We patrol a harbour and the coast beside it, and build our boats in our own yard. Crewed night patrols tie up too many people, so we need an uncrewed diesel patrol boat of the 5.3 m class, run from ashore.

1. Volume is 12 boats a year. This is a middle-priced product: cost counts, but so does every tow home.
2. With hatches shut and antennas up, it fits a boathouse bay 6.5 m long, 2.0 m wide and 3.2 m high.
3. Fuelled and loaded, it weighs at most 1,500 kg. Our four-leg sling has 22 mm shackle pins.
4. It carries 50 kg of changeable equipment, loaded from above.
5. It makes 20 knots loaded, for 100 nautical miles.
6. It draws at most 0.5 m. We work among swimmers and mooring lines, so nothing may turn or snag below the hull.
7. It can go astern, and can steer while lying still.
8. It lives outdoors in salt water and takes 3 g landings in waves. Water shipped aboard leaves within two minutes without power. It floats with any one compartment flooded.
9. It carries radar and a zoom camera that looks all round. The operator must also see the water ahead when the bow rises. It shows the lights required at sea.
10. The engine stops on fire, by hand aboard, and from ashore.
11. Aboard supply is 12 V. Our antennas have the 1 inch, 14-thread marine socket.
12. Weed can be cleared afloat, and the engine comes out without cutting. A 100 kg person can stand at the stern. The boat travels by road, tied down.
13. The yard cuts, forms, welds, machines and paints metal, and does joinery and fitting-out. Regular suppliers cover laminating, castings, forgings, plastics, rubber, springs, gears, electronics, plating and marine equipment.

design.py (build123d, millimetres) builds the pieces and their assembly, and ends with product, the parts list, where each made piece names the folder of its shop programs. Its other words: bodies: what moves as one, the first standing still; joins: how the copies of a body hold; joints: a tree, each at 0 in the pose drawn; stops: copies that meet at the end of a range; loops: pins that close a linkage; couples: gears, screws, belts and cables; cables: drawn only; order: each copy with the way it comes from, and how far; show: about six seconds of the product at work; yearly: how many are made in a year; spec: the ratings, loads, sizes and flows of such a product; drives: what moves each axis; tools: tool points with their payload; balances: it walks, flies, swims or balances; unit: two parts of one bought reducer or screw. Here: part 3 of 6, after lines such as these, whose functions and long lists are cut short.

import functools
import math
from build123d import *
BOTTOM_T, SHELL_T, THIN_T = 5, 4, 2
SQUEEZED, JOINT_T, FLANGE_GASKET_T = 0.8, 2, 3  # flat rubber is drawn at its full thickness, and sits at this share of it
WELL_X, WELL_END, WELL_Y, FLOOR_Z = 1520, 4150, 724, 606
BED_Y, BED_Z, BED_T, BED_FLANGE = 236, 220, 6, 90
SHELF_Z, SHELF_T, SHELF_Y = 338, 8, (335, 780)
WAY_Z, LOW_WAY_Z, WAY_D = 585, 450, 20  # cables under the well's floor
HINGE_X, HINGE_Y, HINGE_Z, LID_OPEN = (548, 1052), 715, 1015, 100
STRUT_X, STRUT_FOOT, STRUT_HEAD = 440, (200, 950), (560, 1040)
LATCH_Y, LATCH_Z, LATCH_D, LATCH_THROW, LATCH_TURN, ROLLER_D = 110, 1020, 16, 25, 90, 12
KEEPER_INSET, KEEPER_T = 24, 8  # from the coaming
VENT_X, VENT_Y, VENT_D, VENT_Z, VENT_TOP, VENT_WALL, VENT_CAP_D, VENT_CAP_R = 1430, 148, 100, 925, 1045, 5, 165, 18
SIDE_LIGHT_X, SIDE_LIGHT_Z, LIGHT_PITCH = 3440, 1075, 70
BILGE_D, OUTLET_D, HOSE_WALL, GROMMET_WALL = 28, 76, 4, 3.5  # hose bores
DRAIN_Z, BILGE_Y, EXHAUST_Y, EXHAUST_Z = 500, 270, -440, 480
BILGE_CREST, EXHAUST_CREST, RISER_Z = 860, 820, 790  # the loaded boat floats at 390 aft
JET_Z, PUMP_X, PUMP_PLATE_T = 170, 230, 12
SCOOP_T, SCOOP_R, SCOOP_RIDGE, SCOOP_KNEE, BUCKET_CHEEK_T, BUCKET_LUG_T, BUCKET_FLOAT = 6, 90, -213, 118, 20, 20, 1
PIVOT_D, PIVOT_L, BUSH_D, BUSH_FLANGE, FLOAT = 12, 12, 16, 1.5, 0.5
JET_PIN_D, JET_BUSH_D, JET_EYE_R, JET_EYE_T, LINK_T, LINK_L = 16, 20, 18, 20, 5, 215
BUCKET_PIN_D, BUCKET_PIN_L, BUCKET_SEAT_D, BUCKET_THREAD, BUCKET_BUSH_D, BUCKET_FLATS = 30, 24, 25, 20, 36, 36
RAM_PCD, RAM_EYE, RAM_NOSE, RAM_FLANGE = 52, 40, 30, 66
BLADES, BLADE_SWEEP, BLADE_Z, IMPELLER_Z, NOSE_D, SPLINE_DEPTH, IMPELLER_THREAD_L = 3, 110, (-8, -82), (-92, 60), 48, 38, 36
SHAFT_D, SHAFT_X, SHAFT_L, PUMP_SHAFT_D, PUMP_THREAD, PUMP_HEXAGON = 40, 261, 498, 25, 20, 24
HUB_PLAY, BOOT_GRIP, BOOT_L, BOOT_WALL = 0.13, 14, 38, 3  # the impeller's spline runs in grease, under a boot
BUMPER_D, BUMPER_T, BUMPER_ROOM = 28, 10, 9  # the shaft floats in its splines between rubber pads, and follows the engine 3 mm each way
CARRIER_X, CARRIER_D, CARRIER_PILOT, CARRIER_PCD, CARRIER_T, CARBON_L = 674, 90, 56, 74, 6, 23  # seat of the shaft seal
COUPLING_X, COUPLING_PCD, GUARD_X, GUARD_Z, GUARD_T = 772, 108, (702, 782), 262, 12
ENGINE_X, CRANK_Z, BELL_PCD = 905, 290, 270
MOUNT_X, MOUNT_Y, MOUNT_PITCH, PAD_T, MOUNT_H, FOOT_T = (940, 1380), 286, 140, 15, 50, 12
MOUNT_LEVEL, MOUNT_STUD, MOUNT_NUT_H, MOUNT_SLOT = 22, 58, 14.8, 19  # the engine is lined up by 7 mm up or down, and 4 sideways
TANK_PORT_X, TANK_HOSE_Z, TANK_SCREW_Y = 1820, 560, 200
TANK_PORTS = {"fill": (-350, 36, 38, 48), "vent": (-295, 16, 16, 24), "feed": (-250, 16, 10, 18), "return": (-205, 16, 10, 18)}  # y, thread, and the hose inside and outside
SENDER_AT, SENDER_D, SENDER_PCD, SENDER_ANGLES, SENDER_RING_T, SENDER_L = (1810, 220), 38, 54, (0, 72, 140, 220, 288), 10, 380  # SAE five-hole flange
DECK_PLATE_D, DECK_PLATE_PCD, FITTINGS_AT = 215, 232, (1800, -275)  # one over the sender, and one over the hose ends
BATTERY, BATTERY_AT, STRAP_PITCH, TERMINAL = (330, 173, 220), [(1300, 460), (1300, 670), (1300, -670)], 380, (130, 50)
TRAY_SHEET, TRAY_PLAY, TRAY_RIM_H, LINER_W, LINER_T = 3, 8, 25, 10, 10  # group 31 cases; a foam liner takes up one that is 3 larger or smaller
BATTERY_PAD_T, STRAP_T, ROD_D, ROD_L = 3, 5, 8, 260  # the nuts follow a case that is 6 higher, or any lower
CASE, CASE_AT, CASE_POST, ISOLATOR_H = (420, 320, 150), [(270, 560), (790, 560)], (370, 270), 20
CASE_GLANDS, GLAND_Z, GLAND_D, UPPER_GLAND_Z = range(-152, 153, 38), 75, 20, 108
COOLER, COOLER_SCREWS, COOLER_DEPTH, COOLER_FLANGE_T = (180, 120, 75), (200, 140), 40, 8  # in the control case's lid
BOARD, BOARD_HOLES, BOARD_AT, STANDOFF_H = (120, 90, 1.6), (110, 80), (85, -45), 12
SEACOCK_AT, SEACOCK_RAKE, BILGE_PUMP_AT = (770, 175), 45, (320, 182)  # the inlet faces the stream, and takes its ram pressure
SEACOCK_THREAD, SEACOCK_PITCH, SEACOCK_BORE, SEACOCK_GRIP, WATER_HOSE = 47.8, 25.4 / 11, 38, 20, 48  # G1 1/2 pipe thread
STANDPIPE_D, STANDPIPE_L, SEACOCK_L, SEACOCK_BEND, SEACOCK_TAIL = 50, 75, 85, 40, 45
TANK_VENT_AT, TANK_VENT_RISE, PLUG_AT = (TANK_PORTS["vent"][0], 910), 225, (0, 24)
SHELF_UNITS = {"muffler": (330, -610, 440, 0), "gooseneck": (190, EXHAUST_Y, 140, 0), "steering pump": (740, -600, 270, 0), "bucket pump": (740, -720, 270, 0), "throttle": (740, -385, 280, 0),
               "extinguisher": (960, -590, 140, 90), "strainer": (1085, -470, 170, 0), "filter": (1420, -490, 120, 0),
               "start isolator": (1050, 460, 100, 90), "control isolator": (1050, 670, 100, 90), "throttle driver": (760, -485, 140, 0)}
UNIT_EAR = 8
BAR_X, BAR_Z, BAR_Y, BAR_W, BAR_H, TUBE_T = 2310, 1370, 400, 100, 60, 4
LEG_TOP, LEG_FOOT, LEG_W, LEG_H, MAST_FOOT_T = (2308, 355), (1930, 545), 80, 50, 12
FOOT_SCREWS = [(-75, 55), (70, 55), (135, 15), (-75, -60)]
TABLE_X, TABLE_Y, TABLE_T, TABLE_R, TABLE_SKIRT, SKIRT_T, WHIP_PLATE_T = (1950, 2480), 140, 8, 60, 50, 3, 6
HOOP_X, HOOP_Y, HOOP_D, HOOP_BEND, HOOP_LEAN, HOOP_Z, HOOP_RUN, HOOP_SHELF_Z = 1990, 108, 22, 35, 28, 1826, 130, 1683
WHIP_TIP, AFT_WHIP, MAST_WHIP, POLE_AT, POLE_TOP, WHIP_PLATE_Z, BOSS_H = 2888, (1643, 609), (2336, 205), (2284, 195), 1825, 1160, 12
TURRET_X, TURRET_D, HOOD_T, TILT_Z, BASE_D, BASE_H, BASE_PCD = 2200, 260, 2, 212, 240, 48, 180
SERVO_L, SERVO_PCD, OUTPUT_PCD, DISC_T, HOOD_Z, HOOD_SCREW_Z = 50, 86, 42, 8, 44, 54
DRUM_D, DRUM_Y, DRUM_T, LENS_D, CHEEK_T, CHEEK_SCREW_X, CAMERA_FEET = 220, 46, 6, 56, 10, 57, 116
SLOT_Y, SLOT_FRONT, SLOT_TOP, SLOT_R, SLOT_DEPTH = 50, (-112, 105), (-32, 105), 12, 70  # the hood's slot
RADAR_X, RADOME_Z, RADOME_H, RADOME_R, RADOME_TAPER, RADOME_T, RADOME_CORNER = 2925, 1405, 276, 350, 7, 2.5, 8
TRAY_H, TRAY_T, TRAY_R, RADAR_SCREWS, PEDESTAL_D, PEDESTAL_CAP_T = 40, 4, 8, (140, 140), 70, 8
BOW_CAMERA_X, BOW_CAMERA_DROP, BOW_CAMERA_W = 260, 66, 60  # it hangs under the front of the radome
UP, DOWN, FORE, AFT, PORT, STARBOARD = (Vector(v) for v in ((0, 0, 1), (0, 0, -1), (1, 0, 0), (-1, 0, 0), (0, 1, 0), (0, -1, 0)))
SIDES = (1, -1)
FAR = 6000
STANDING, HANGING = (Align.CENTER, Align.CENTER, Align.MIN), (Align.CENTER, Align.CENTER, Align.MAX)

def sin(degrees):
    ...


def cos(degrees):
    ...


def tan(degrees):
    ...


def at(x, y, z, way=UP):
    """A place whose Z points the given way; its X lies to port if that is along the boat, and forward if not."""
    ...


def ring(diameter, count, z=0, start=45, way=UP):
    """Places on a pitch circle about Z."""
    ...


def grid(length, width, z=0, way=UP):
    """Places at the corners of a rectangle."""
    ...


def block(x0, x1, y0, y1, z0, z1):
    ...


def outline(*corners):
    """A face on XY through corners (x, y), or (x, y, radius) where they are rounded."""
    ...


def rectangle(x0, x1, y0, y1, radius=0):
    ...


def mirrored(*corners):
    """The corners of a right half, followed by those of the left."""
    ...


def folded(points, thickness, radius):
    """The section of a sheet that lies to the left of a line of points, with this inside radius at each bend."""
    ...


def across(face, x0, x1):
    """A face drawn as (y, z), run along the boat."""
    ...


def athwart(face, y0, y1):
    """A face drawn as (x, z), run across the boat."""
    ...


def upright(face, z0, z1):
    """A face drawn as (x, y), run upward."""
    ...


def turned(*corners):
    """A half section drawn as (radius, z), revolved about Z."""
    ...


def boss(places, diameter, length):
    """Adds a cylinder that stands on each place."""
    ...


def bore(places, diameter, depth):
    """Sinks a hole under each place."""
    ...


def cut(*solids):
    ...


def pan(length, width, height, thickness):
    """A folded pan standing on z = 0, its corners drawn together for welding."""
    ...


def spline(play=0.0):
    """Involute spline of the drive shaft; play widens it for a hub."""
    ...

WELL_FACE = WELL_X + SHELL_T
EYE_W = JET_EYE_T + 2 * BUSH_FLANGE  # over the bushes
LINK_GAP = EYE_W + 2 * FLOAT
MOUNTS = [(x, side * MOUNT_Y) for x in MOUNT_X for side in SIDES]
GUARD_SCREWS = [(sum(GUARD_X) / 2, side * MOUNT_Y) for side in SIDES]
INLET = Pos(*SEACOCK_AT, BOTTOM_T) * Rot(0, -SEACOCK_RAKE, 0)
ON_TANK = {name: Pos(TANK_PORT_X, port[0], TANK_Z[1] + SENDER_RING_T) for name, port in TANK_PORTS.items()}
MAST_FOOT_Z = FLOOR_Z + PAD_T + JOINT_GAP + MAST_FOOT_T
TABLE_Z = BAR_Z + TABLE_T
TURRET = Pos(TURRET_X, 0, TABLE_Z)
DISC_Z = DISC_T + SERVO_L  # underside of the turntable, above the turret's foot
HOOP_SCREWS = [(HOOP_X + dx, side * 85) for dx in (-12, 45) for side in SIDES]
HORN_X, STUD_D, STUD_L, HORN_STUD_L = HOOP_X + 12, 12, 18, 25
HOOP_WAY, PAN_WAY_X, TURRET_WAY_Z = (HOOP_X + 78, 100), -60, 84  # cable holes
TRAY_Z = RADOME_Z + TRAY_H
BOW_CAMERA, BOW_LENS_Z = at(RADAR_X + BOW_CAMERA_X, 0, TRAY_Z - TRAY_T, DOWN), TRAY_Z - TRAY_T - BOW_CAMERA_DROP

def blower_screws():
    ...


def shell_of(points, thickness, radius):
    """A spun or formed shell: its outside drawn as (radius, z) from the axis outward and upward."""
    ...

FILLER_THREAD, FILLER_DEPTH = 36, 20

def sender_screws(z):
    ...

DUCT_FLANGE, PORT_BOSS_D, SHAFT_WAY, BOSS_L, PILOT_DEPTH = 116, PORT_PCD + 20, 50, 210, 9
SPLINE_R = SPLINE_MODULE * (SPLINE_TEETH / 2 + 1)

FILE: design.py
BUCKET_HEAD = (21, BUCKET_PIN_L + 3, BUCKET_PIN_L + 11)  # radius, and the ends of its flats
BUCKET_PIN = [(0, BUCKET_HEAD[2]), BUCKET_HEAD[::2], (BUCKET_HEAD[0], BUCKET_PIN_L), (BUCKET_PIN_D / 2, BUCKET_PIN_L), (BUCKET_PIN_D / 2, 0), (BUCKET_SEAT_D / 2 - 0.02, 0),
              (BUCKET_SEAT_D / 2 - 0.02, 2 - BUCKET_LUG_T), (BUCKET_SEAT_D / 2 - 1, 1 - BUCKET_LUG_T), (8.2, 1 - BUCKET_LUG_T), (8.2, -3 - BUCKET_LUG_T), (BUCKET_THREAD / 2, -3 - BUCKET_LUG_T),
              (BUCKET_THREAD / 2, -24 - BUCKET_LUG_T), (BUCKET_THREAD / 2 - 2, -26 - BUCKET_LUG_T), (0, -26 - BUCKET_LUG_T)]


def make_bucket_pin():
    """Its shoulder stands on z = 0."""
    with BuildPart() as part:
        add(turned(*BUCKET_PIN))
        cut(*(block(side * BUCKET_FLATS / 2, side * BUCKET_FLATS, -BUCKET_FLATS, BUCKET_FLATS, *BUCKET_HEAD[1:]) for side in SIDES))
    return part.part


def make_link():
    """Two of them and a web make a fork at each end, so that the pins are in double shear."""
    with BuildPart() as part:
        with BuildSketch():
            SlotCenterPoint((LINK_L / 2, 0), (0, 0), 2 * JET_PIN_D)
        extrude(amount=LINK_T)
        bore([at(x, 0, LINK_T) for x in (0, LINK_L)], JET_PIN_D, LINK_T)
    return part.part


def make_link_web():
    with BuildPart() as part:
        Box(LINK_L - 80, LINK_GAP, LINK_T)
    return part.part


LINK_W = LINK_GAP + 2 * LINK_T
LINK_CLIP_Z, LINK_SHANK = -LINK_W - 0.4, JET_PIN_D / 2 - 0.02
LINK_PIN = [(0, 3), (10.5, 3), (11, 2.5), (11, 0), (LINK_SHANK, 0), (LINK_SHANK, LINK_CLIP_Z), (6, LINK_CLIP_Z), (6, LINK_CLIP_Z - 1.5), (LINK_SHANK, LINK_CLIP_Z - 1.5),
            (LINK_SHANK, LINK_CLIP_Z - 4.5), (LINK_SHANK - 1, LINK_CLIP_Z - 5.5), (0, LINK_CLIP_Z - 5.5)]


def bush_line(pin, hole, flange, length):
    """Half section of a flanged bush: 0.09 tight in its hole, and 0.16 loose on its pin once it is pressed in."""
    inner, outer = (pin + 0.25) / 2, (hole + 0.09) / 2
    return [(inner, 0), (flange / 2, 0), (flange / 2, BUSH_FLANGE), (outer, BUSH_FLANGE), (outer, length - 0.6), (hole / 2 - 0.5, length), (inner, length)]


PIVOT_BUSH, JET_BUSH = bush_line(PIVOT_D, BUSH_D, 22, PIVOT_L - 0.5), bush_line(JET_PIN_D, JET_BUSH_D, 28, BUSH_FLANGE + JET_EYE_T / 2 - 0.3)
BUCKET_BUSH = bush_line(BUCKET_PIN_D, BUCKET_BUSH_D, 46, BUSH_FLANGE + BUCKET_CHEEK_T)


def make_bush(section):
    with BuildPart() as part:
        add(turned(*section))
    return part.part


def make_coupling_guard():
    """Lies on two sleeves over the engine beds, and bears a person's weight."""
    half = MOUNT_Y + 20
    with BuildPart() as part:
        add(upright(rectangle(*GUARD_X, -half, half, 8), GUARD_Z, GUARD_Z + GUARD_T))
        bore([at(x, y, GUARD_Z + GUARD_T) for x, y in GUARD_SCREWS], 6.6, GUARD_T)
    return part.part


# ---------------------------------------------------------------- mast
def box_section(width, height, wall=TUBE_T):
    return (rectangle(-width / 2, width / 2, -height / 2, height / 2, 2 * wall) - rectangle(wall - width / 2, width / 2 - wall, wall - height / 2, height / 2 - wall, wall)).face()


def leg_place(side):
    foot, top = Vector(LEG_FOOT[0], side * LEG_FOOT[1], MAST_FOOT_Z), Vector(LEG_TOP[0], side * LEG_TOP[1], BAR_Z - BAR_H)
    return at(*foot, top - foot)


def make_mast_leg(side):
    """Z along the tube; both ends are sawn level."""
    with BuildPart() as part:
        add(upright(box_section(LEG_W, LEG_H), -100, 1000))
        add(leg_place(side).inverse() * block(0, FAR, -FAR, FAR, MAST_FOOT_Z, BAR_Z - BAR_H), mode=Mode.INTERSECT)
    return part.part


BOSSES = [(MAST_WHIP[0], MAST_WHIP[1]), (MAST_WHIP[0], -MAST_WHIP[1]), POLE_AT]


def make_crossbar():
    with BuildPart() as part:
        add(athwart(box_section(BAR_W, BAR_H), -BAR_Y, BAR_Y))
        bore([at(LEG_TOP[0] - BAR_X, side * LEG_TOP[1], -BAR_H / 2, DOWN) for side in SIDES], 25, TUBE_T)
        bore([at(-BAR_W / 2, 0, 0, AFT)], WAY_D, TUBE_T)
        bore([at(x - BAR_X, y, BAR_H / 2) for x, y in BOSSES], 10, TUBE_T)
    return part.part


def make_crossbar_cap():
    with BuildPart() as part:
        add(athwart(rectangle(-BAR_W / 2, BAR_W / 2, -BAR_H / 2, BAR_H / 2, 2 * TUBE_T), -SKIRT_T / 2, SKIRT_T / 2))
    return part.part


def make_mast_foot(thickness, hole):
    """Foot, gasket and pad share this outline."""
    with BuildPart() as part:
        add(upright(outline((-95, -80, 15), (20, -80, 30), (160, 0, 20), (90, 75, 20), (-95, 75, 15)), 0, thickness))
        bore([at(0, 0, thickness)], 36, thickness)
        bore([at(x, y, thickness) for x, y in FOOT_SCREWS], hole, thickness)
    return part.part


def make_mast_table():
    with BuildPart() as part:
        add(upright(rectangle(*TABLE_X, -TABLE_Y, TABLE_Y, TABLE_R), BAR_Z, TABLE_Z))
        bore([TURRET, TURRET * Pos(PAN_WAY_X, 0, 0)], 14, TABLE_T)
        bore([at(*HOOP_WAY, TABLE_Z)], GLAND_D, TABLE_T)
        bore([at(HORN_X, 0, TABLE_Z)], STUD_D + 1, TABLE_T)
        bore([TURRET * place for place in ring(BASE_PCD, 4)] + [at(x, y, TABLE_Z) for x, y in HOOP_SCREWS], 6, TABLE_T)
    return part.part


SKIRT_L = (BAR_X - BAR_W / 2 - TABLE_X[0], TABLE_X[1] - BAR_X - BAR_W / 2)


def make_table_skirt(length):
    """From the crossbar's face round the end of the table."""
    with BuildPart() as part:
        add(upright(folded([(0, TABLE_Y), (-length, TABLE_Y), (-length, -TABLE_Y), (0, -TABLE_Y)], SKIRT_T, TABLE_R - SKIRT_T), -TABLE_SKIRT, 0))
    return part.part


HOOP_FOOT_T, HOOP_WALL = 5, 2
HOOP_KNEE_Z = TABLE_Z + HOOP_FOOT_T + 55
HOOP_APEX = HOOP_X - (HOOP_Z - HOOP_KNEE_Z) * tan(HOOP_LEAN)
HOOP_HALF = [(HOOP_X, TABLE_Z + HOOP_FOOT_T), (HOOP_X, HOOP_KNEE_Z), (HOOP_APEX, HOOP_Z), (HOOP_APEX + HOOP_RUN, HOOP_Z)]
HOOP_LINE = [(x, HOOP_Y, z) for x, z in HOOP_HALF] + [(x, -HOOP_Y, z) for x, z in HOOP_HALF[::-1]]
STERN_LIGHT_X, COMPASS_X = 1865, 1975


def make_hoop():
    with BuildPart() as part:
        with BuildLine():
            FilletPolyline(*HOOP_LINE, radius=HOOP_BEND)
        with BuildSketch(Plane(HOOP_LINE[0])):
            Circle(HOOP_D / 2)
            Circle(HOOP_D / 2 - HOOP_WALL, mode=Mode.SUBTRACT)
        sweep()
    return part.part


def make_hoop_foot():
    with BuildPart() as part:
        add(upright(rectangle(HOOP_X - 26, HOOP_X + 60, -HOOP_Y - 20, HOOP_Y + 20, 24), TABLE_Z, TABLE_Z + HOOP_FOOT_T))
        bore([at(x, y, TABLE_Z + HOOP_FOOT_T) for x, y in HOOP_SCREWS], 6.6, HOOP_FOOT_T)
        bore([at(HORN_X, 0, TABLE_Z + HOOP_FOOT_T)], STUD_D + 1, HOOP_FOOT_T)
        bore([at(HOOP_X, side * HOOP_Y, TABLE_Z + HOOP_FOOT_T) for side in SIDES], 6, HOOP_FOOT_T)  # drains
    return part.part


def make_hoop_shelf():
    half = HOOP_Y - HOOP_D / 2
    with BuildPart() as part:
        add(upright(outline((STERN_LIGHT_X - 35, half, 8), (STERN_LIGHT_X - 35, -half, 8), (STERN_LIGHT_X + 25, -half), (COMPASS_X + 35, -35, 15), (COMPASS_X + 35, 35, 15), (STERN_LIGHT_X + 25, half)),
                    HOOP_SHELF_Z - HOOP_FOOT_T, HOOP_SHELF_Z))
        bore([at(x, 0, HOOP_SHELF_Z) for x in (STERN_LIGHT_X, COMPASS_X)], STUD_D + 1, HOOP_FOOT_T)
    return part.part


ANTENNA_THREAD, ANTENNA_PITCH = 25.4, 25.4 / 14  # the marine antenna mount, 1 inch - 14
ANTENNA_BOSS = [(5, 0), (17, 0), (17, BOSS_H - 1), (16, BOSS_H), (11, BOSS_H), (11, BOSS_H + 4), (ANTENNA_THREAD / 2, BOSS_H + 4), (ANTENNA_THREAD / 2, BOSS_H + 20.5), (11.2, BOSS_H + 22), (5, BOSS_H + 22)]


def make_antenna_boss():
    with BuildPart() as part:
        add(turned(*ANTENNA_BOSS))
    return part.part


def make_whip_plate():
    """Two tabs reach the well's side and its aft wall."""
    reach, back = WELL_Y - SHELL_T - AFT_WHIP[1], WELL_FACE - AFT_WHIP[0]
    with BuildPart() as part:
        add(upright(outline((-68, -68, 4), (68, -68, 4), (68, 68), (40, 68), (40, reach), (-40, reach), (-40, 68), (-68, 68), (-68, 40), (back, 40), (back, -40), (-68, -40)), -WHIP_PLATE_T, 0))
        bore([at(0, 0, 0)], 10, WHIP_PLATE_T)
    return part.part


PEDESTAL_TOP = TRAY_Z - TRAY_T - PEDESTAL_CAP_T


def make_pedestal():
    """Stepped on the keel and welded into the floor."""
    with BuildPart() as part:
        boss([at(0, 0, BOTTOM_T)], PEDESTAL_D, PEDESTAL_TOP - BOTTOM_T)
        bore([at(0, 0, PEDESTAL_TOP)], PEDESTAL_D - 2 * TUBE_T, PEDESTAL_TOP)
        bore([at(-PEDESTAL_D / 2, 0, LOW_WAY_Z, AFT), at(PEDESTAL_D / 2, 0, BOW_LENS_Z, FORE)], WAY_D, 2 * TUBE_T)
        bore([at(-PEDESTAL_D / 2, 0, BOTTOM_T + 15, AFT)], 10, 2 * TUBE_T)  # drain
    return part.part


def make_pedestal_cap():
    with BuildPart() as part:
        add(upright(rectangle(-95, 95, -95, 95, 20), 0, PEDESTAL_CAP_T))
        bore([at(0, 0, PEDESTAL_CAP_T)], 24, PEDESTAL_CAP_T)
        bore(grid(*RADAR_SCREWS, PEDESTAL_CAP_T), 9, PEDESTAL_CAP_T)
    return part.part


RADOME = [(0, 0), (RADOME_R - RADOME_H * tan(RADOME_TAPER), 0), (RADOME_R, RADOME_H)]
TRAY_RIM = RADOME_R - RADOME_T / cos(RADOME_TAPER) - 0.1
RADOME_TRAY = [(0, 0), (TRAY_RIM - TRAY_H * tan(RADOME_TAPER), 0), (TRAY_RIM - 4 * tan(RADOME_TAPER), TRAY_H - 4)]


def radome_screws(depth):
    """Places on the radome's skin, drawn upside down, with its rim at this depth."""
    return ring(2 * (RADOME_R - 16 * tan(RADOME_TAPER)), 8, depth - 16, 22.5, (cos(RADOME_TAPER), 0, -sin(RADOME_TAPER)))


def make_radome():
    """Drawn upside down."""
    with BuildPart() as part:
        add(shell_of(RADOME, RADOME_T, RADOME_CORNER))
        bore([place * Pos(0, 0, 1) for place in radome_screws(RADOME_H)], 5, 5)
    return part.part


def make_radome_tray():
    """Drawn upside down."""
    with BuildPart() as part:
        add(shell_of(RADOME_TRAY, TRAY_T, TRAY_R))
        bore([at(0, 0, TRAY_T)], 24, TRAY_T)
        bore(grid(*RADAR_SCREWS, TRAY_T), 9, TRAY_T)
        bore([at(BOW_CAMERA_X, 0, TRAY_T)], STUD_D + 1, TRAY_T)
        bore(radome_screws(TRAY_H), 4, 8)
    return part.part


# ---------------------------------------------------------------- camera turret
SLIP_RING_D, SLIP_ROTOR_D, DRAIN_D = 12.5, 8, 8
TURRET_BASE = [(SLIP_RING_D / 2 + 0.05, 0), (BASE_D / 2, 0), (BASE_D / 2, BASE_H - 0.5), (BASE_D / 2 - 0.5, BASE_H), (BASE_D / 2 - 7, BASE_H), (BASE_D / 2 - 7, DISC_T), (SLIP_RING_D / 2 + 0.05, DISC_T)]
DISC_R = TURRET_D / 2 - HOOD_T - 0.2
TURNTABLE = [(SLIP_ROTOR_D / 2 + 0.05, DISC_Z), (BASE_D / 2 + 1.5, DISC_Z), (BASE_D / 2 + 1.5, HOOD_Z), (DISC_R, HOOD_Z), (DISC_R, DISC_Z + DISC_T - 1), (DISC_R - 1, DISC_Z + DISC_T), (SLIP_ROTOR_D / 2 + 0.05, DISC_Z + DISC_T)]
CHEEK_Y = (DRUM_Y + SERVO_L + CHEEK_T / 2, -DRUM_Y - BUSH_FLANGE - CHEEK_T / 2)
CHEEK_SCREWS = [(end * CHEEK_SCREW_X, y) for y in CHEEK_Y for end in SIDES]
HOOD_TOP = TILT_Z + TURRET_D / 2
HOOD = [(0, 0), (TURRET_D / 2, 0), (TURRET_D / 2, HOOD_TOP - HOOD_Z)]
HOOD_R, DRUM_BORE, DRUM_END, LENS_Z, DRUM_PCD = 100, DRUM_D / 2 - 12, DRUM_Y - DRUM_T, -5, DRUM_D - 14
DRUM = [(7, -DRUM_Y), (DRUM_D / 2 - 1, -DRUM_Y), (DRUM_D / 2, 1 - DRUM_Y), (DRUM_D / 2, DRUM_END), (DRUM_BORE + 0.8, DRUM_END), (DRUM_BORE, DRUM_END - 1.5), (DRUM_BORE, -DRUM_END), (7, -DRUM_END)]
LID_GROOVE = (DRUM_BORE - 1.9, DRUM_END - 6.5, DRUM_END - 3)  # for an O-ring 192 x 2.5
DRUM_LID = [(0, 22), (15, 22), (15, DRUM_END - 10), (DRUM_BORE - 0.8, DRUM_END - 10), (DRUM_BORE - 0.05, DRUM_END - 9), (DRUM_BORE - 0.05, LID_GROOVE[1]), LID_GROOVE[:2], LID_GROOVE[::2],
            (DRUM_BORE - 0.05, LID_GROOVE[2]), (DRUM_BORE - 0.05, DRUM_END), (DRUM_D / 2, DRUM_END), (DRUM_D / 2, DRUM_Y), (0, DRUM_Y)]


def make_turret_base():
    with BuildPart() as part:
        add(turned(*TURRET_BASE))
        bore([*ring(BASE_PCD, 4, DISC_T), at(PAN_WAY_X, 0, DISC_T)], 6.6, DISC_T)
        bore(ring(SERVO_PCD, 4, DISC_T), 5, DISC_T)
    return part.part


def make_turntable():
    with BuildPart() as part:
        add(turned(*TURNTABLE))
        bore(ring(OUTPUT_PCD, 4, DISC_Z + DISC_T), 4.5, DISC_T)
        bore([at(x, y, DISC_Z + DISC_T) for x, y in CHEEK_SCREWS], 5, DISC_T)
        bore(ring(2 * DISC_R, 4, HOOD_SCREW_Z, way=FORE), 4, 8)
    return part.part


def make_tilt_cheek(driven):
    """Origin on the tilt axis; one carries the servo, the other the idler bush."""
    foot, head = DISC_Z + DISC_T - TILT_Z, 51 if driven else 18
    face = at(0, CHEEK_T / 2, 0, PORT)
    with BuildPart() as part:
        add(athwart(outline(*mirrored((CHEEK_SCREW_X + 6, foot), (CHEEK_SCREW_X + 6, foot + CHEEK_T), (45, foot + CHEEK_T, 3), (head, head, head - 4))), -CHEEK_T / 2, CHEEK_T / 2))
        bore([face], 14 if driven else BUSH_D, CHEEK_T)
        if driven:
            bore([face * place for place in ring(SERVO_PCD, 4)], 5, CHEEK_T)
            bore([at(0, CHEEK_T / 2, TURRET_WAY_Z - TILT_Z, PORT)], 9, CHEEK_T)
        bore([at(end * CHEEK_SCREW_X, 0, foot, DOWN) for end in SIDES], 5.5, CHEEK_T)
    return part.part


def make_camera_drum():
    with BuildPart() as part:
        add(turned(*DRUM))
        bore([at(DRUM_D / 2, 0, LENS_Z, FORE)], LENS_D, 20)
        bore(ring(OUTPUT_PCD, 4, -DRUM_END) + ring(CAMERA_FEET, 2, -DRUM_END, 0), 4.5, DRUM_T)
        bore(ring(DRUM_PCD, 4, DRUM_END), 4, 10)
    return part.part


def make_drum_lid():
    with BuildPart() as part:
        add(turned(*DRUM_LID))
        bore([at(0, 0, DRUM_Y)], 10, 18)
        with Locations(*ring(DRUM_PCD, 4, DRUM_Y)):
            CounterSinkHole(4.5 / 2, 9 / 2, DRUM_T, 90)
    return part.part


def make_hood():
    """Drawn upside down from its crown."""
    centre = TURRET_D / 2
    with BuildPart() as part:
        add(shell_of(HOOD, HOOD_T, HOOD_R))
        cut(across(rectangle(-SLOT_Y, SLOT_Y, centre - SLOT_FRONT[1], centre - SLOT_FRONT[0], SLOT_R), centre - SLOT_DEPTH, centre + 1))
        cut(upright(rectangle(*SLOT_TOP, -SLOT_Y, SLOT_Y, SLOT_R), -1, SLOT_DEPTH))
        bore(ring(TURRET_D + 2, 4, HOOD_TOP - HOOD_SCREW_Z, way=FORE), 4.5, 6)
        bore(ring(TURRET_D + 2, 4, HOOD_TOP - DISC_Z - DISC_T - DRAIN_D / 2 + 1, 0, FORE), DRAIN_D, 6)  # spray runs off the turntable here
    return part.part


# ---------------------------------------------------------------- cases, trays and board
CASE_T, CASE_GASKET_T = 4, 6
CASE_LID_Z = CASE[2] + 2 / 3 * CASE_GASKET_T

def unit_screws(units):
    return [(x + end * (length / 2 + UNIT_EAR), y) for x, y, length, _, _ in units.values() for end in SIDES]


def case_glands(row=CASE_GLANDS, z=GLAND_Z):
    return [at(x, -CASE[1] / 2, z, STARBOARD) for x in row]


def make_case(units, upper, board):
    """A channel, which two welded ends shut."""
    length, half, height = CASE[0] / 2, CASE[1] / 2, CASE[2]
    with BuildPart() as part:
        add(across(folded([(-half, height), (-half, 0), (half, 0), (half, height)], CASE_T, CASE_T), -length, length))
        bore(grid(*CASE_POST, CASE_T), 6.6, CASE_T)
        bore([at(x, y, CASE_T) for x, y in unit_screws(units)], 4, CASE_T)
        bore(case_glands() + case_glands(upper, UPPER_GLAND_Z), GLAND_D, CASE_T)
        if board:
            bore([Pos(*BOARD_AT) * place for place in grid(*BOARD_HOLES, CASE_T)], 4.2, CASE_T)
    return part.part


def make_case_end():
    with BuildPart() as part:
        add(across(outline(*mirrored((CASE[1] / 2 - CASE_T, CASE_T, CASE_T + 0.5), (CASE[1] / 2 - CASE_T, CASE[2]))), -CASE_T / 2, CASE_T / 2))
    return part.part


def make_case_lid(cooled=False):
    """Drawn upside down, its inside on z = 0."""
    with BuildPart() as part:
        add(Pos(0, 0, -THIN_T) * pan(CASE[0] + 9, CASE[1] + 9, 22, THIN_T))
        bore(grid(*CASE_POST), 6.6, THIN_T)
        if cooled:
            cut(upright(rectangle(-COOLER[0] / 2 - 1, COOLER[0] / 2 + 1, -COOLER[1] / 2 - 1, COOLER[1] / 2 + 1, 6), -THIN_T, 0))
            bore(grid(*COOLER_SCREWS), 4.5, THIN_T)
    return part.part


def make_case_gasket():
    length, width = CASE[0] / 2, CASE[1] / 2
    with BuildPart() as part:
        add(upright(rectangle(-length, length, -width, width, 3), 0, CASE_GASKET_T))
        cut(upright(rectangle(12 - length, length - 12, 12 - width, width - 12, 3), 0, CASE_GASKET_T))
    return part.part


POST_H, POST_DEPTH = CASE_LID_Z - CASE_T, 14
CASE_POST_LINE = [(0, -11), (2.3, -11), (3, -10.3), (3, -2), (2.2, -2), (2.2, 0), (7, 0), (7, POST_H - 0.5), (6.5, POST_H), (0, POST_H)]


def make_case_post():
    with BuildPart() as part:
        add(turned(*CASE_POST_LINE))
        bore([at(0, 0, POST_H)], 6, POST_DEPTH)
        bore([at(7, 0, POST_H - 2 * POST_DEPTH, FORE)], 5, 14)  # for a tommy bar
    return part.part


def make_battery_tray():
    with BuildPart() as part:
        add(pan(*(size + 2 * (TRAY_PLAY + TRAY_SHEET) for size in BATTERY[:2]), TRAY_RIM_H, TRAY_SHEET))
    return part.part


def make_battery_liner():
    length, width = (size + 2 * TRAY_PLAY for size in BATTERY[:2])
    with BuildPart() as part:
        with BuildSketch():
            RectangleRounded(length, width, 3)
            RectangleRounded(length - 2 * LINER_W, width - 2 * LINER_W, 3, mode=Mode.SUBTRACT)
        extrude(amount=LINER_T)
    return part.part


def make_battery_pad():
    with BuildPart() as part:
        Box(BATTERY[0] - 12, 40, BATTERY_PAD_T, align=STANDING)
    return part.part


STRAP_Z = SHELF_Z + TRAY_SHEET + BATTERY[2] + SQUEEZED * BATTERY_PAD_T


def make_battery_strap():
    """Two nuts on threaded rods draw it down on to the case, whatever its height."""
    with BuildPart() as part:
        add(upright(rectangle(-STRAP_PITCH / 2 - 15, STRAP_PITCH / 2 + 15, -20, 20, 8), 0, STRAP_T))
        bore([at(end * STRAP_PITCH / 2, 0, STRAP_T) for end in SIDES], ROD_D + 2, STRAP_T)
    return part.part


def make_battery_rod():
    with BuildPart() as part:
        boss([at(0, 0, 0)], ROD_D, ROD_L)
    return part.part


def make_controller_board():
    with BuildPart() as part:
        add(upright(rectangle(-BOARD[0] / 2, BOARD[0] / 2, -BOARD[1] / 2, BOARD[1] / 2), 0, BOARD[2]))
        bore(grid(*BOARD_HOLES, BOARD[2]), 3.2, BOARD[2])
    return part.part


# ---------------------------------------------------------------- bought units of the drive
DROP = CRANK_Z - JET_Z
FOOT_Z = BED_Z + PAD_T + MOUNT_H + MOUNT_LEVEL - CRANK_Z
MUFFLER_Y = SHELF_UNITS["muffler"][1]
ELBOW, MUFFLER_INLET = Vector(ENGINE_X + 90, -215, RISER_Z), Vector(470, MUFFLER_Y, SHELF_Z + 250)
EXHAUST_WAY, MUFFLER_TOP, GOOSENECK_INLET, GOOSENECK_TAIL = (MUFFLER_INLET - ELBOW).normalized(), 620, 670, 110


def make_engine():
    """Origin on the crankshaft, at the face of the flywheel housing."""
    with BuildPart() as part:
        boss([at(0, 0, 0, FORE)], 310, 65)
        add(across(outline(*mirrored((115, -195, 25), (115, -90), (140, -80), (140, 90, 40), (115, 150), (115, 360), (85, 360), (80, 420, 25))), 65, 535))
        add(across(outline(*mirrored((95, -95, 40), (110, 330, 50))), 535, 562))  # timing cover
        boss([at(180, -195, 290, FORE)], 165, 340)  # heat exchanger
        boss([at(60, -195, 310, FORE)], 170, 110)  # turbocharger
        boss([at(ELBOW.X - ENGINE_X, ELBOW.Y, 330)], 100, RISER_Z - CRANK_Z - 280)  # riser
        boss([at(*(ELBOW - Vector(ENGINE_X, 0, CRANK_Z)), EXHAUST_WAY)], OUTLET_D, 100)  # mixing elbow
        add(across(rectangle(110, 215, 230, 330, 30), 150, 490))  # inlet manifold
        boss([at(25, 190, 290, FORE)], 170, 130)  # air filter
        boss([at(420, 185, 130, FORE)], 130, 140)  # alternator
        boss([at(60, 175, 90, FORE)], 100, 180)  # starter
        boss([at(300, 130, 90, PORT)], 95, 110)  # oil filter
        add(block(320, 440, -185, -110, 100, 190))  # injection pump with the throttle lever
        for x in MOUNT_X:
            add(upright(rectangle(x - ENGINE_X - 32, x - ENGINE_X + 32, -MOUNT_Y - 28, MOUNT_Y + 28, 20), FOOT_Z, FOOT_Z + FOOT_T))
        bore([at(x - ENGINE_X, y, FOOT_Z + FOOT_T) for x, y in MOUNTS], 17, FOOT_T)
        bore([at(0, 0, 0, AFT)], 244, 55)
        bore([at(0, 0, 0, AFT)], 60.2, 570)
        bore([at(0, 0, 0, AFT) * place for place in ring(BELL_PCD, 4)], 10, 22)
    return part.part


def make_crankshaft():
    """With its flywheel and front pulley; Z forward."""
    with BuildPart() as part:
        add(turned((0, 8), (120, 8), (120, 54.5), (30, 54.5), (30, 562.5), (75, 562.5), (75, 590), (0, 590)))
        cut(upright(outline(*spline(0.1)), 8, 30))
    return part.part


def make_gearbox_case():
    """Z forward from the engine's face, Y up."""
    with BuildPart() as part:
        boss([at(0, 0, -10)], 310, 10)
        add(upright(rectangle(-75, 75, -DROP - 75, 75, 70), -118, -10))
        boss([at(70, y, -65, FORE) for y in (-20, -70)], 36, 55)  # shift solenoids
        cut(upright(rectangle(-63, 63, -DROP - 63, 63, 60), -86, -44))
        bore([at(0, 0, 0)], 2 * SPLINE_R + 0.2, 105)
        bore([at(0, -DROP, -25)], 40.2, 95)
        bore(ring(BELL_PCD, 4), 11, 10)
    return part.part


def make_gearbox_input():
    with BuildPart() as part:
        add(turned((0, -104), (SPLINE_R, -104), (SPLINE_R, -85.5), (59.5, -85.5), (59.5, -44.5), (SPLINE_R, -44.5), (SPLINE_R, 4), (0, 4)))
        add(upright(outline(*spline()), 4, 29))
    return part.part


def make_gearbox_output():
    face = COUPLING_X - ENGINE_X
    with BuildPart() as part:
        add(turned((0, face + 4.5), (20, face + 4.5), (20, face), (65, face), (65, face + 13), (20, face + 13), (20, -85.5), (59.5, -85.5), (59.5, -44.5), (20, -44.5), (20, -26), (0, -26)))
        bore(ring(COUPLING_PCD, 4, face + 13), 8, 13)
    return part.part


def make_coupling():
    with BuildPart() as part:
        add(turned((0, 4), (19.95, 4), (19.95, 0), (65, 0), (65, -12), (43, -12), (43, -40, 6), (28, -40), (28, -50), (0, -50)))
        cut(upright(outline(*spline(0.1)), -50, SHAFT_X + SHAFT_L + BUMPER_ROOM - COUPLING_X))
        bore(ring(COUPLING_PCD, 4), 9, 12)
    return part.part


def feet(pitch, width, thickness=4, hole=6.6):
    """The base of a bought unit, with two screw holes."""
    with BuildPart() as part:
        add(upright(rectangle(-pitch / 2 - hole - 2, pitch / 2 + hole + 2, -width / 2, width / 2, 5), 0, thickness))
        bore([at(end * pitch / 2, 0, thickness) for end in SIDES], hole, thickness)
    return part.part


def make_engine_mount():
    top = MOUNT_H + MOUNT_STUD
    with BuildPart() as part:
        add(feet(MOUNT_PITCH, 58, 5, 11))
        cut(*(upright(rectangle(x - 5.5, x + 5.5, -MOUNT_SLOT / 2, MOUNT_SLOT / 2, 5.4), 0, 5) for x in (-MOUNT_PITCH / 2, MOUNT_PITCH / 2)))
        add(turned((0, 5), (29, 5), (29, 20), (22, MOUNT_H - 8), (22, MOUNT_H), (8, MOUNT_H), (8, top), (0, top)))
    return part.part


def make_carbon_ring():
    """The fixed half of the shaft seal: flange, bellows and carbon ring. Its bore is clear of the shaft."""
    way, pilot = SHAFT_WAY / 2 - 1, CARRIER_PILOT / 2 - 0.1
    bellows = [(29 - 2 * (k % 2), CARRIER_T + 2 * k) for k in range(6)]
    with BuildPart() as part:
        add(turned((way, -7), (pilot, -7), (pilot, 0), (CARRIER_D / 2, 0), (CARRIER_D / 2, CARRIER_T), *bellows, (30, CARBON_L - 7), (30, CARBON_L), (way, CARBON_L)))
        bore(ring(CARRIER_PCD, 4, CARRIER_T), 6.6, CARRIER_T)
    return part.part


COLLAR_D, COLLAR_L, COLLAR_SCREW_L = 62, 12, 10
COLLAR_SCREWS = ring(SHAFT_D + 2 * COLLAR_SCREW_L, 4, COLLAR_L / 2, 45, FORE)[:2]


def make_seal_collar():
    """The turning half of the shaft seal."""
    with BuildPart() as part:
        add(make_sleeve(SHAFT_D, COLLAR_D, COLLAR_L))
        bore([place * Pos(0, 0, 2) for place in COLLAR_SCREWS], 6, COLLAR_SCREW_L + 4)
    return part.part


def make_spline_boot():
    """Its band grips the impeller's nose, which ends at z = 0; its two lips are drawn into the drive shaft, which slides in them."""
    nose, shaft = NOSE_D / 2, SHAFT_D / 2
    lips = [corner for z in (BOOT_L, BOOT_L - 7) for corner in ((shaft - 0.3, z), (shaft - 0.3, z - 3), (shaft + 0.8, z - 4), (shaft + 0.8, z - 6))]
    with BuildPart() as part:
        add(turned((nose, -BOOT_GRIP), (nose + BOOT_WALL, -BOOT_GRIP), (nose + BOOT_WALL, 4, 10), (shaft + BOOT_WALL - 1, BOOT_L), *lips, (shaft + 0.8, 0), (nose, 0)))
    return part.part


RAM_L = 200


def make_ram_barrel():
    """Z forward from the pump plate."""
    with BuildPart() as part:
        add(turned((10.05, -PUMP_PLATE_T), (RAM_NOSE / 2, -PUMP_PLATE_T), (RAM_NOSE / 2, 0), (RAM_FLANGE / 2, 0), (RAM_FLANGE / 2, 10), (20, 10), (20, RAM_L), (0, RAM_L), (0, RAM_L - 10), (16, RAM_L - 10), (16, 15), (10.05, 15)))
        bore(ring(RAM_PCD, 4, 10), 6.6, 10)
    return part.part


def make_ram_rod():
    """Origin at its eye, Z forward; the eye's axis is X."""
    piston, head = RAM_EYE + RAM_L - 35, RAM_NOSE / 2
    with BuildPart() as part:
        add(turned((0, -16), (head, -16, 4), (head, 20), (10, 20), (10, piston), (15.95, piston), (15.95, piston + 25), (0, piston + 25)))
        cut(*(block(side * EYE_W / 2, side * RAM_NOSE, -head, head, -16, 20) for side in SIDES))
        bore([at(EYE_W / 2, 0, 0, FORE)], JET_PIN_D + 0.1, EYE_W)
    return part.part


def make_hydraulic_pump():
    with BuildPart() as part:
        add(feet(SHELF_UNITS["steering pump"][2], 80))
        boss([at(-30, 0, 48, FORE)], 90, 145)
        add(block(-115, -30, -45, 45, 4, 100))
    return part.part


def make_throttle_actuator():
    with BuildPart() as part:
        add(feet(SHELF_UNITS["throttle"][2], 60))
        add(across(rectangle(-28, 28, 3, 75, 10), -120, 60))
        add(athwart(outline((147, 0), (158, 0), (158, 65), (152, 65), (152, 4), (147, 4)), -15, 15))  # holds the cable's sheath
        bore([at(158, 0, 50, FORE)], 8.2, 6)
        bore([at(60, 0, 50, FORE)], 16.2, 170)
    return part.part


def make_throttle_rod():
    with BuildPart() as part:
        boss([at(-45, 0, 50, FORE)], 16, 170)
        bore([at(115, 8, 50, PORT)], 6, 16)
    return part.part


def make_muffler():
    x, y, pitch, _ = SHELF_UNITS["muffler"]
    with BuildPart() as part:
        add(feet(pitch, 120))
        add(at(-195, 0, 112, FORE) * turned((0, 0), (110, 0, 25), (110, 390, 25), (0, 390)))
        boss([at(SHELF_UNITS["gooseneck"][0] - x, 0, 180)], OUTLET_D, MUFFLER_TOP - SHELF_Z - 180)
        boss([at(MUFFLER_INLET.X - x, 0, 180)], 100, 118)
        boss([at(MUFFLER_INLET.X - x, 0, MUFFLER_INLET.Z - SHELF_Z, -EXHAUST_WAY)], OUTLET_D, 100)
    return part.part


def make_gooseneck():
    """Takes the exhaust from the waterlock up under the deck, and down to the transom."""
    outlet, crest, span = EXHAUST_Z - SHELF_Z, EXHAUST_CREST - SHELF_Z, MUFFLER_Y - EXHAUST_Y
    with BuildPart() as part:
        with BuildLine():
            FilletPolyline((-GOOSENECK_TAIL, 0, outlet), (0, 0, outlet), (0, 0, crest), (0, span, crest), (0, span, GOOSENECK_INLET - SHELF_Z), radius=65)
        with BuildSketch(Plane((-GOOSENECK_TAIL, 0, outlet), z_dir=FORE)):
            Circle(OUTLET_D / 2)
        sweep()
        add(feet(SHELF_UNITS["gooseneck"][2], 80))
        add(block(-40, 20, -15, 15, 4, outlet + 10))
    return part.part


def make_flap(diameter):
    """A rubber cuff whose flap hangs from its top, toward Y: what comes out pushes it open, and a following sea shuts it."""
    rim = diameter / 2 + 5
    with BuildPart() as part:
        add(turned((0, -4), (rim, -4, 2), (rim, 18), (diameter / 2, 18), (diameter / 2, 0), (0, 0)))
        cut(block(-rim, rim, -rim, 0.8 * rim, 0, 1))
    return part.part


def make_canister(unit, diameter, height):
    """Strainer, filter, extinguisher or isolator on its foot."""
    with BuildPart() as part:
        add(feet(SHELF_UNITS[unit][2], 50))
        add(turned((0, 4), (diameter / 2, 4), (diameter / 2, height - 30, 12), (diameter / 4, height - 30), (diameter / 4, height, 3), (0, height)))
    return part.part


def make_extinguisher():
    """With a pressure switch on its neck."""
    with BuildPart() as part:
        add(make_canister("extinguisher", 110, 330))
        boss([at(0, 20, 315, PORT)], 24, 35)
    return part.part


SEACOCK = INLET * Pos(0, 0, STANDPIPE_L - SEACOCK_GRIP)
SEACOCK_ELBOW = Pos(SEACOCK_BEND, 0, SEACOCK_L) * Rot(0, SEACOCK_RAKE, 0) * Pos(-SEACOCK_BEND, 0, 0)  # where its tail begins


def make_seacock():
    way = SEACOCK_BORE / 2
    with BuildPart() as part:
        add(turned((SEACOCK_THREAD / 2, 0), (32, 0), (32, SEACOCK_L, 4), (way - 2, SEACOCK_L), (way, SEACOCK_GRIP + 3), (SEACOCK_THREAD / 2, SEACOCK_GRIP + 3)))
        add(Solid.revolve(Plane.XY.offset(SEACOCK_L) * Face(Wire.make_circle(way + 4), [Wire.make_circle(way - 2)]), SEACOCK_RAKE, Axis((SEACOCK_BEND, 0, SEACOCK_L), PORT)))
        add(SEACOCK_ELBOW * make_sleeve(SEACOCK_BORE - 4, SEACOCK_BORE, SEACOCK_TAIL))
        add(block(-7, 7, -25, -38, 40, 54))
        add(block(-9, 9, -38, -42, 40, 130))
    return part.part


def make_trunk_drain():
    """A grommet that ends in a duck's bill."""
    with BuildPart() as part:
        add(make_grommet(WAY_D, 14))
        add(athwart(outline(*mirrored((9, 2), (1.5, 28))), -9, 9))
        cut(athwart(outline(*mirrored((7, 2), (0.2, 28))), -7, 7))
    return part.part


def make_bilge_pump():
    with BuildPart() as part:
        add(turned((0, 0), (38, 0), (38, 30), (33, 34), (33, 110, 10), (0, 110)))
        boss([at(30, 0, 50, FORE)], BILGE_D, 30)
    return part.part


def make_check_valve():
    """Its cuff is clamped on the bilge pump's outlet."""
    with BuildPart() as part:
        add(turned((BILGE_D / 2, -18), (20, -18), (20, 22, 4), (BILGE_D / 2, 22), (BILGE_D / 2, 50), (11, 50), (11, 0), (BILGE_D / 2, 0)))
    return part.part


TAIL_L = 65


def make_tank_fitting(name, dip=0):
    """A swivel elbow whose tail points aft; the feed has a dip tube and a cock."""
    _, size, tail, _ = TANK_PORTS[name]
    axis = TANK_HOSE_Z - ON_TANK[name].position.Z
    with BuildPart() as part:
        add(upright(hexagon(size + 6), 0, 10))
        add(turned((0, -SENDER_RING_T), (size / 2, -SENDER_RING_T), (size / 2, 0), (size / 2 + 2, 0), (size / 2 + 2, axis + tail / 2 + 3, 4), (0, axis + tail / 2 + 3)))
        boss([at(0, 0, axis, AFT)], tail, TAIL_L)
        if dip:
            boss([at(0, 0, 0, DOWN)], tail, dip)
            add(block(-4, 35, -4, 4, axis + 8, axis + 14))
    return part.part


def make_blower():
    with BuildPart() as part:
        add(turned((45, -95), (55, -95), (55, 18), (VENT_D / 2, 18), (VENT_D / 2, 0), (45, 0)))
        boss([at(0, 0, -80)], 50, 60)
        add(block(-50, 50, -2, 2, -70, -40))
        bore(blower_screws(), 4.5, 6)
    return part.part


def make_tank_sender():
    with BuildPart() as part:
        add(turned((0, -SENDER_L), (11, -SENDER_L), (11, 0), (34, 0), (34, 4), (16, 4), (16, 14), (0, 14)))
        bore(sender_screws(4), 5.5, 4)
    return part.part


def make_tank_vent():
    """Z out of the bulkhead, Y up; its riser ends under the well's cap, in a hood that opens downward."""
    tail, head = TANK_PORTS["vent"][2] / 2, at(0, TANK_VENT_RISE, 16, PORT)
    with BuildPart() as part:
        add(turned((0, -24), (tail, -24), (tail, -10), (GLAND_D / 2, -10), (GLAND_D / 2, 0), (19, 0), (19, 32, 5), (0, 32)))
        boss([at(0, 0, 16, PORT)], 16, TANK_VENT_RISE + 2)
        bore([head * at(10, 0, -10, FORE)], 9, 20)
        add(head * turned((0, 0), (11, 0), (11, -25), (13, -25), (13, 4, 3), (0, 4)))
        bore([at(0, 0, 24)], 12, 48)
        bore([head * Pos(0, 0, -2)], 11, TANK_VENT_RISE - 2)
    return part.part


def make_drain_plug():
    with BuildPart() as part:
        add(upright(hexagon(27), 0, 8))
        boss([at(0, 0, 0, DOWN)], GLAND_D, 10)
    return part.part


def make_deck_plate():
    """Its lid screws out of its ring; the two are drawn as one."""
    with BuildPart() as part:
        add(turned((0, -SHELL_T), (DECK_PLATE_D / 2 - 0.5, -SHELL_T), (DECK_PLATE_D / 2 - 0.5, 0), (DECK_PLATE_PCD / 2 + 8, 0), (DECK_PLATE_PCD / 2 + 8, 4, 2), (0, 4)))
        cut(turned((100, 3), (101, 3), (101, 4), (100, 4)), *(block(side * 6, side * 32, -14, 14, -1, 4) for side in SIDES))
        bore(ring(DECK_PLATE_PCD, 6, 4, 0), 4.5, 4)
    return part.part


def make_filler_cap():
    with BuildPart() as part:
        add(turned((0, -16), (FILLER_THREAD / 2, -16), (FILLER_THREAD / 2, 0), (21, 0), (20, 2), (0, 2)))
        cut(block(-12, 12, -2, 2, -3, 2))
    return part.part


ANODE_WEB = 8


def make_anode():
    with BuildPart() as part:
        add(turned((3.3, 0), (25, 0), (23, 14, 4), (8, 14), (8, ANODE_WEB), (3.3, ANODE_WEB)))
    return part.part


# ---------------------------------------------------------------- bought lid fittings
STRUT_SHUT = math.dist(STRUT_FOOT, STRUT_HEAD)
STRUT_OPEN = Vector(STRUT_HEAD[0] - HINGE_Y, STRUT_HEAD[1] - HINGE_Z).rotate(Axis.Z, -LID_OPEN) + Vector(HINGE_Y, HINGE_Z)
STRUT_STROKE = (STRUT_OPEN - Vector(STRUT_FOOT)).length - STRUT_SHUT
STRUT_BORE_END = 292


def strut_eye(z):
    with BuildPart() as part:
        boss([at(0.25 - PIVOT_L / 2, 0, z, FORE)], 24, PIVOT_L - 0.5)
        bore([at(PIVOT_L / 2, 0, z, FORE)], PIVOT_D + 0.1, PIVOT_L)
    return part.part


def make_strut_tube():
    with BuildPart() as part:
        add(turned((0, 9), (5, 9), (5, 22), (11, 22), (11, 305), (5.05, 305), (5.05, STRUT_BORE_END), (8, STRUT_BORE_END), (8, 30), (0, 30)))
        add(strut_eye(0))
    return part.part


def make_strut_rod():
    piston = STRUT_BORE_END - STRUT_STROKE
    with BuildPart() as part:
        add(turned((0, piston - 12), (7.95, piston - 12), (7.95, piston), (5, piston), (5, STRUT_SHUT - 9), (0, STRUT_SHUT - 9)))
        add(strut_eye(STRUT_SHUT))
    return part.part


def hexagon(flats):
    return outline(*((flats / 2 / cos(30) * cos(60 * k), flats / 2 / cos(30) * sin(60 * k)) for k in range(6)))


def make_latch_body():
    """Z into the hatch, from the inside of the coaming; its recess leaves the spindle's stop a quarter turn."""
    with BuildPart() as part:
        add(upright(hexagon(22), 0, 18))
        boss([at(0, 0, 0, DOWN)], LATCH_D, 14)
        bore([at(0, 0, 18)], 10.1, 32)
        cut(block(-1.5, 10, -10, 1.5, 12, 18) & Solid.make_cylinder(9.3, 18))
    return part.part


def make_latch_spindle():
    """A square key turns it from outside."""
    with BuildPart() as part:
        add(turned((0, -14), (5, -14), (5, 18.1), (0, 18.1)))
        add(block(-1.5, 1.5, -9, 0, 12.1, 18.1))
        cut(block(-3, 3, -3, 3, -14, -4))
    return part.part


def make_latch_cam():
    """Shut, with its roller at the dead centre; the square and screw that fix it to the spindle aren't drawn."""
    with BuildPart() as part:
        add(upright(outline((9, 9, 8), (-9, 9, 8), (-5.5, -LATCH_THROW - 5.5, 5), (5.5, -LATCH_THROW - 5.5, 5)), 18.1, 22))
        boss([at(0, -LATCH_THROW, 22)], ROLLER_D, KEEPER_INSET + KEEPER_T - 20)
    return part.part


# ---------------------------------------------------------------- bought electrics
def make_servo_case():
    with BuildPart() as part:
        add(turned((7, 0), (50, 0), (50, 6), (36, 6), (36, 44), (25, 44), (25, 10), (7, 10)))
        bore(ring(SERVO_PCD, 4, 6), 5.5, 6)
    return part.part


def make_servo_output():
    with BuildPart() as part:
        add(turned((7, 10.1), (24.95, 10.1), (24.95, 44.1), (28, 44.1), (28, SERVO_L), (7, SERVO_L)))
        bore(ring(OUTPUT_PCD, 4, SERVO_L), 4, 12)
    return part.part


def make_slip_ring():
    with BuildPart() as part:
        boss([at(0, 0, 0)], SLIP_RING_D, 34)
        bore([at(0, 0, 34)], SLIP_ROTOR_D + 0.1, 14)
    return part.part


def make_slip_ring_rotor():
    with BuildPart() as part:
        boss([at(0, 0, 20.1)], SLIP_ROTOR_D, DISC_Z + DISC_T - 20.1)
    return part.part


def make_v_ring():
    with BuildPart() as part:
        add(turned((114, BASE_H), (119, BASE_H), (119, BASE_H + 5), (116, BASE_H + 5), (120, DISC_Z + 0.7), (118.5, DISC_Z + 0.7), (114, BASE_H + 5)))
    return part.part


def make_zoom_camera():
    with BuildPart() as part:
        add(upright(rectangle(-68, 66, -28, 28, 5), 6 - DRUM_END, 20))
        boss([at(60, 0, LENS_Z, FORE)], 48, 34)
        boss(ring(CAMERA_FEET, 2, -DRUM_END, 0), 12, 6)
        bore(ring(CAMERA_FEET, 2, -DRUM_END, 0, DOWN), 4, 10)
    return part.part


def make_camera_window():
    with BuildPart() as part:
        boss([at(DRUM_BORE, 0, LENS_Z, FORE)], LENS_D - 0.1, 12)
    return part.part


def make_radar_drive():
    with BuildPart() as part:
        add(turned((0, 0), (115, 0), (115, 70, 15), (30, 70), (30, 30), (0, 30)))
        bore(grid(*RADAR_SCREWS, way=DOWN), 8, 18)
    return part.part


def make_radar_antenna():
    with BuildPart() as part:
        boss([at(0, 0, 30.1)], 59.9, 75)
        add(athwart(outline((-30, 100), (15, 100), (45, 85), (45, 195), (15, 180), (-30, 180)), -275, 275))
    return part.part


def ferrule():
    """The threaded foot of a whip or light pole."""
    with BuildPart() as part:
        add(turned((0, 0), (16, 0), (16, 45), (9, 75), (0, 75)))
        bore([at(0, 0, 0, DOWN)], ANTENNA_THREAD, 25)
    return part.part


def make_whip(foot):
    length = WHIP_TIP - foot - BOSS_H
    with BuildPart() as part:
        add(ferrule())
        add(turned((0, 70), (9, 70), (9, 150), (6, 160), (4, length), (0, length)))
    return part.part


def make_light_pole():
    length = POLE_TOP - BAR_Z - BOSS_H
    with BuildPart() as part:
        add(ferrule())
        add(turned((0, 70), (7, 70), (7, length - 65), (12, length - 55), (23, length - 20), (23, length, 8), (0, length)))
    return part.part


def stud(length=STUD_L):
    return turned((0, -length), (STUD_D / 2, -length), (STUD_D / 2, 1), (0, 1))


def make_sensor_head():
    """Its camera looks out over the turret and the radome."""
    with BuildPart() as part:
        add(upright(rectangle(-45, 45, -55, 55, 8), 30, 125))
        boss([at(0, 0, 0)], 40, 30)
        add(at(45, 0, 102, FORE) * turned((0, 0), (18, 0), (18, 5), (14, 5), (14, 3), (0, 3)))
        add(stud())
    return part.part


def make_bow_camera():
    """Drawn upside down. The helmsman's view: it looks out under the radome's rim, and 11 degrees down over the bow."""
    half = BOW_CAMERA_W / 2
    with BuildPart() as part:
        add(upright(rectangle(-half, half, -half, half, 8), BOW_CAMERA_DROP - 24, BOW_CAMERA_DROP + 24))
        boss([at(0, 0, 0)], 40, BOW_CAMERA_DROP)
        add(at(half, 0, BOW_CAMERA_DROP, FORE) * turned((0, 0), (18, 0), (18, 5), (14, 5), (14, 3), (0, 3)))
        add(stud())
    return part.part


def make_stern_light():
    with BuildPart() as part:
        add(turned((0, 0), (32, 0), (32, 10), (27, 12), (27, 40), (32, 42), (32, 52, 8), (0, 52)))
        add(stud())
    return part.part


def make_horn():
    with BuildPart() as part:
        boss([at(0, 0, 0)], 26, 45)
        add(at(30, 0, 80, AFT) * turned((0, 0), (32, 0, 8), (32, 25), (44, 75), (41, 75), (20, 30), (0, 30)))
        add(stud(HORN_STUD_L))
    return part.part


def make_side_light():
    with BuildPart() as part:
        add(feet(LIGHT_PITCH, 60, 4, 4.5))
        add(turned((0, 4), (29, 4), (29, 20), (20, 48, 10), (0, 48)))
    return part.part


def make_battery():
    length, width, height = BATTERY
    with BuildPart() as part:
        Box(length, width, height, align=STANDING)
        fillet(part.edges(), 5)
        boss([at(end * TERMINAL[0], TERMINAL[1], height) for end in SIDES], 18, 18)
    return part.part


FUSE_L, FUSE_H = 30, 26


def make_terminal_fuse():
    """Clamps on a battery's plus post, and covers it."""
    with BuildPart() as part:
        add(upright(rectangle(-FUSE_L, 16, -16, 16, 5), 0, FUSE_H))
        bore([at(0, 0, 0, DOWN)], 18, 18)
    return part.part
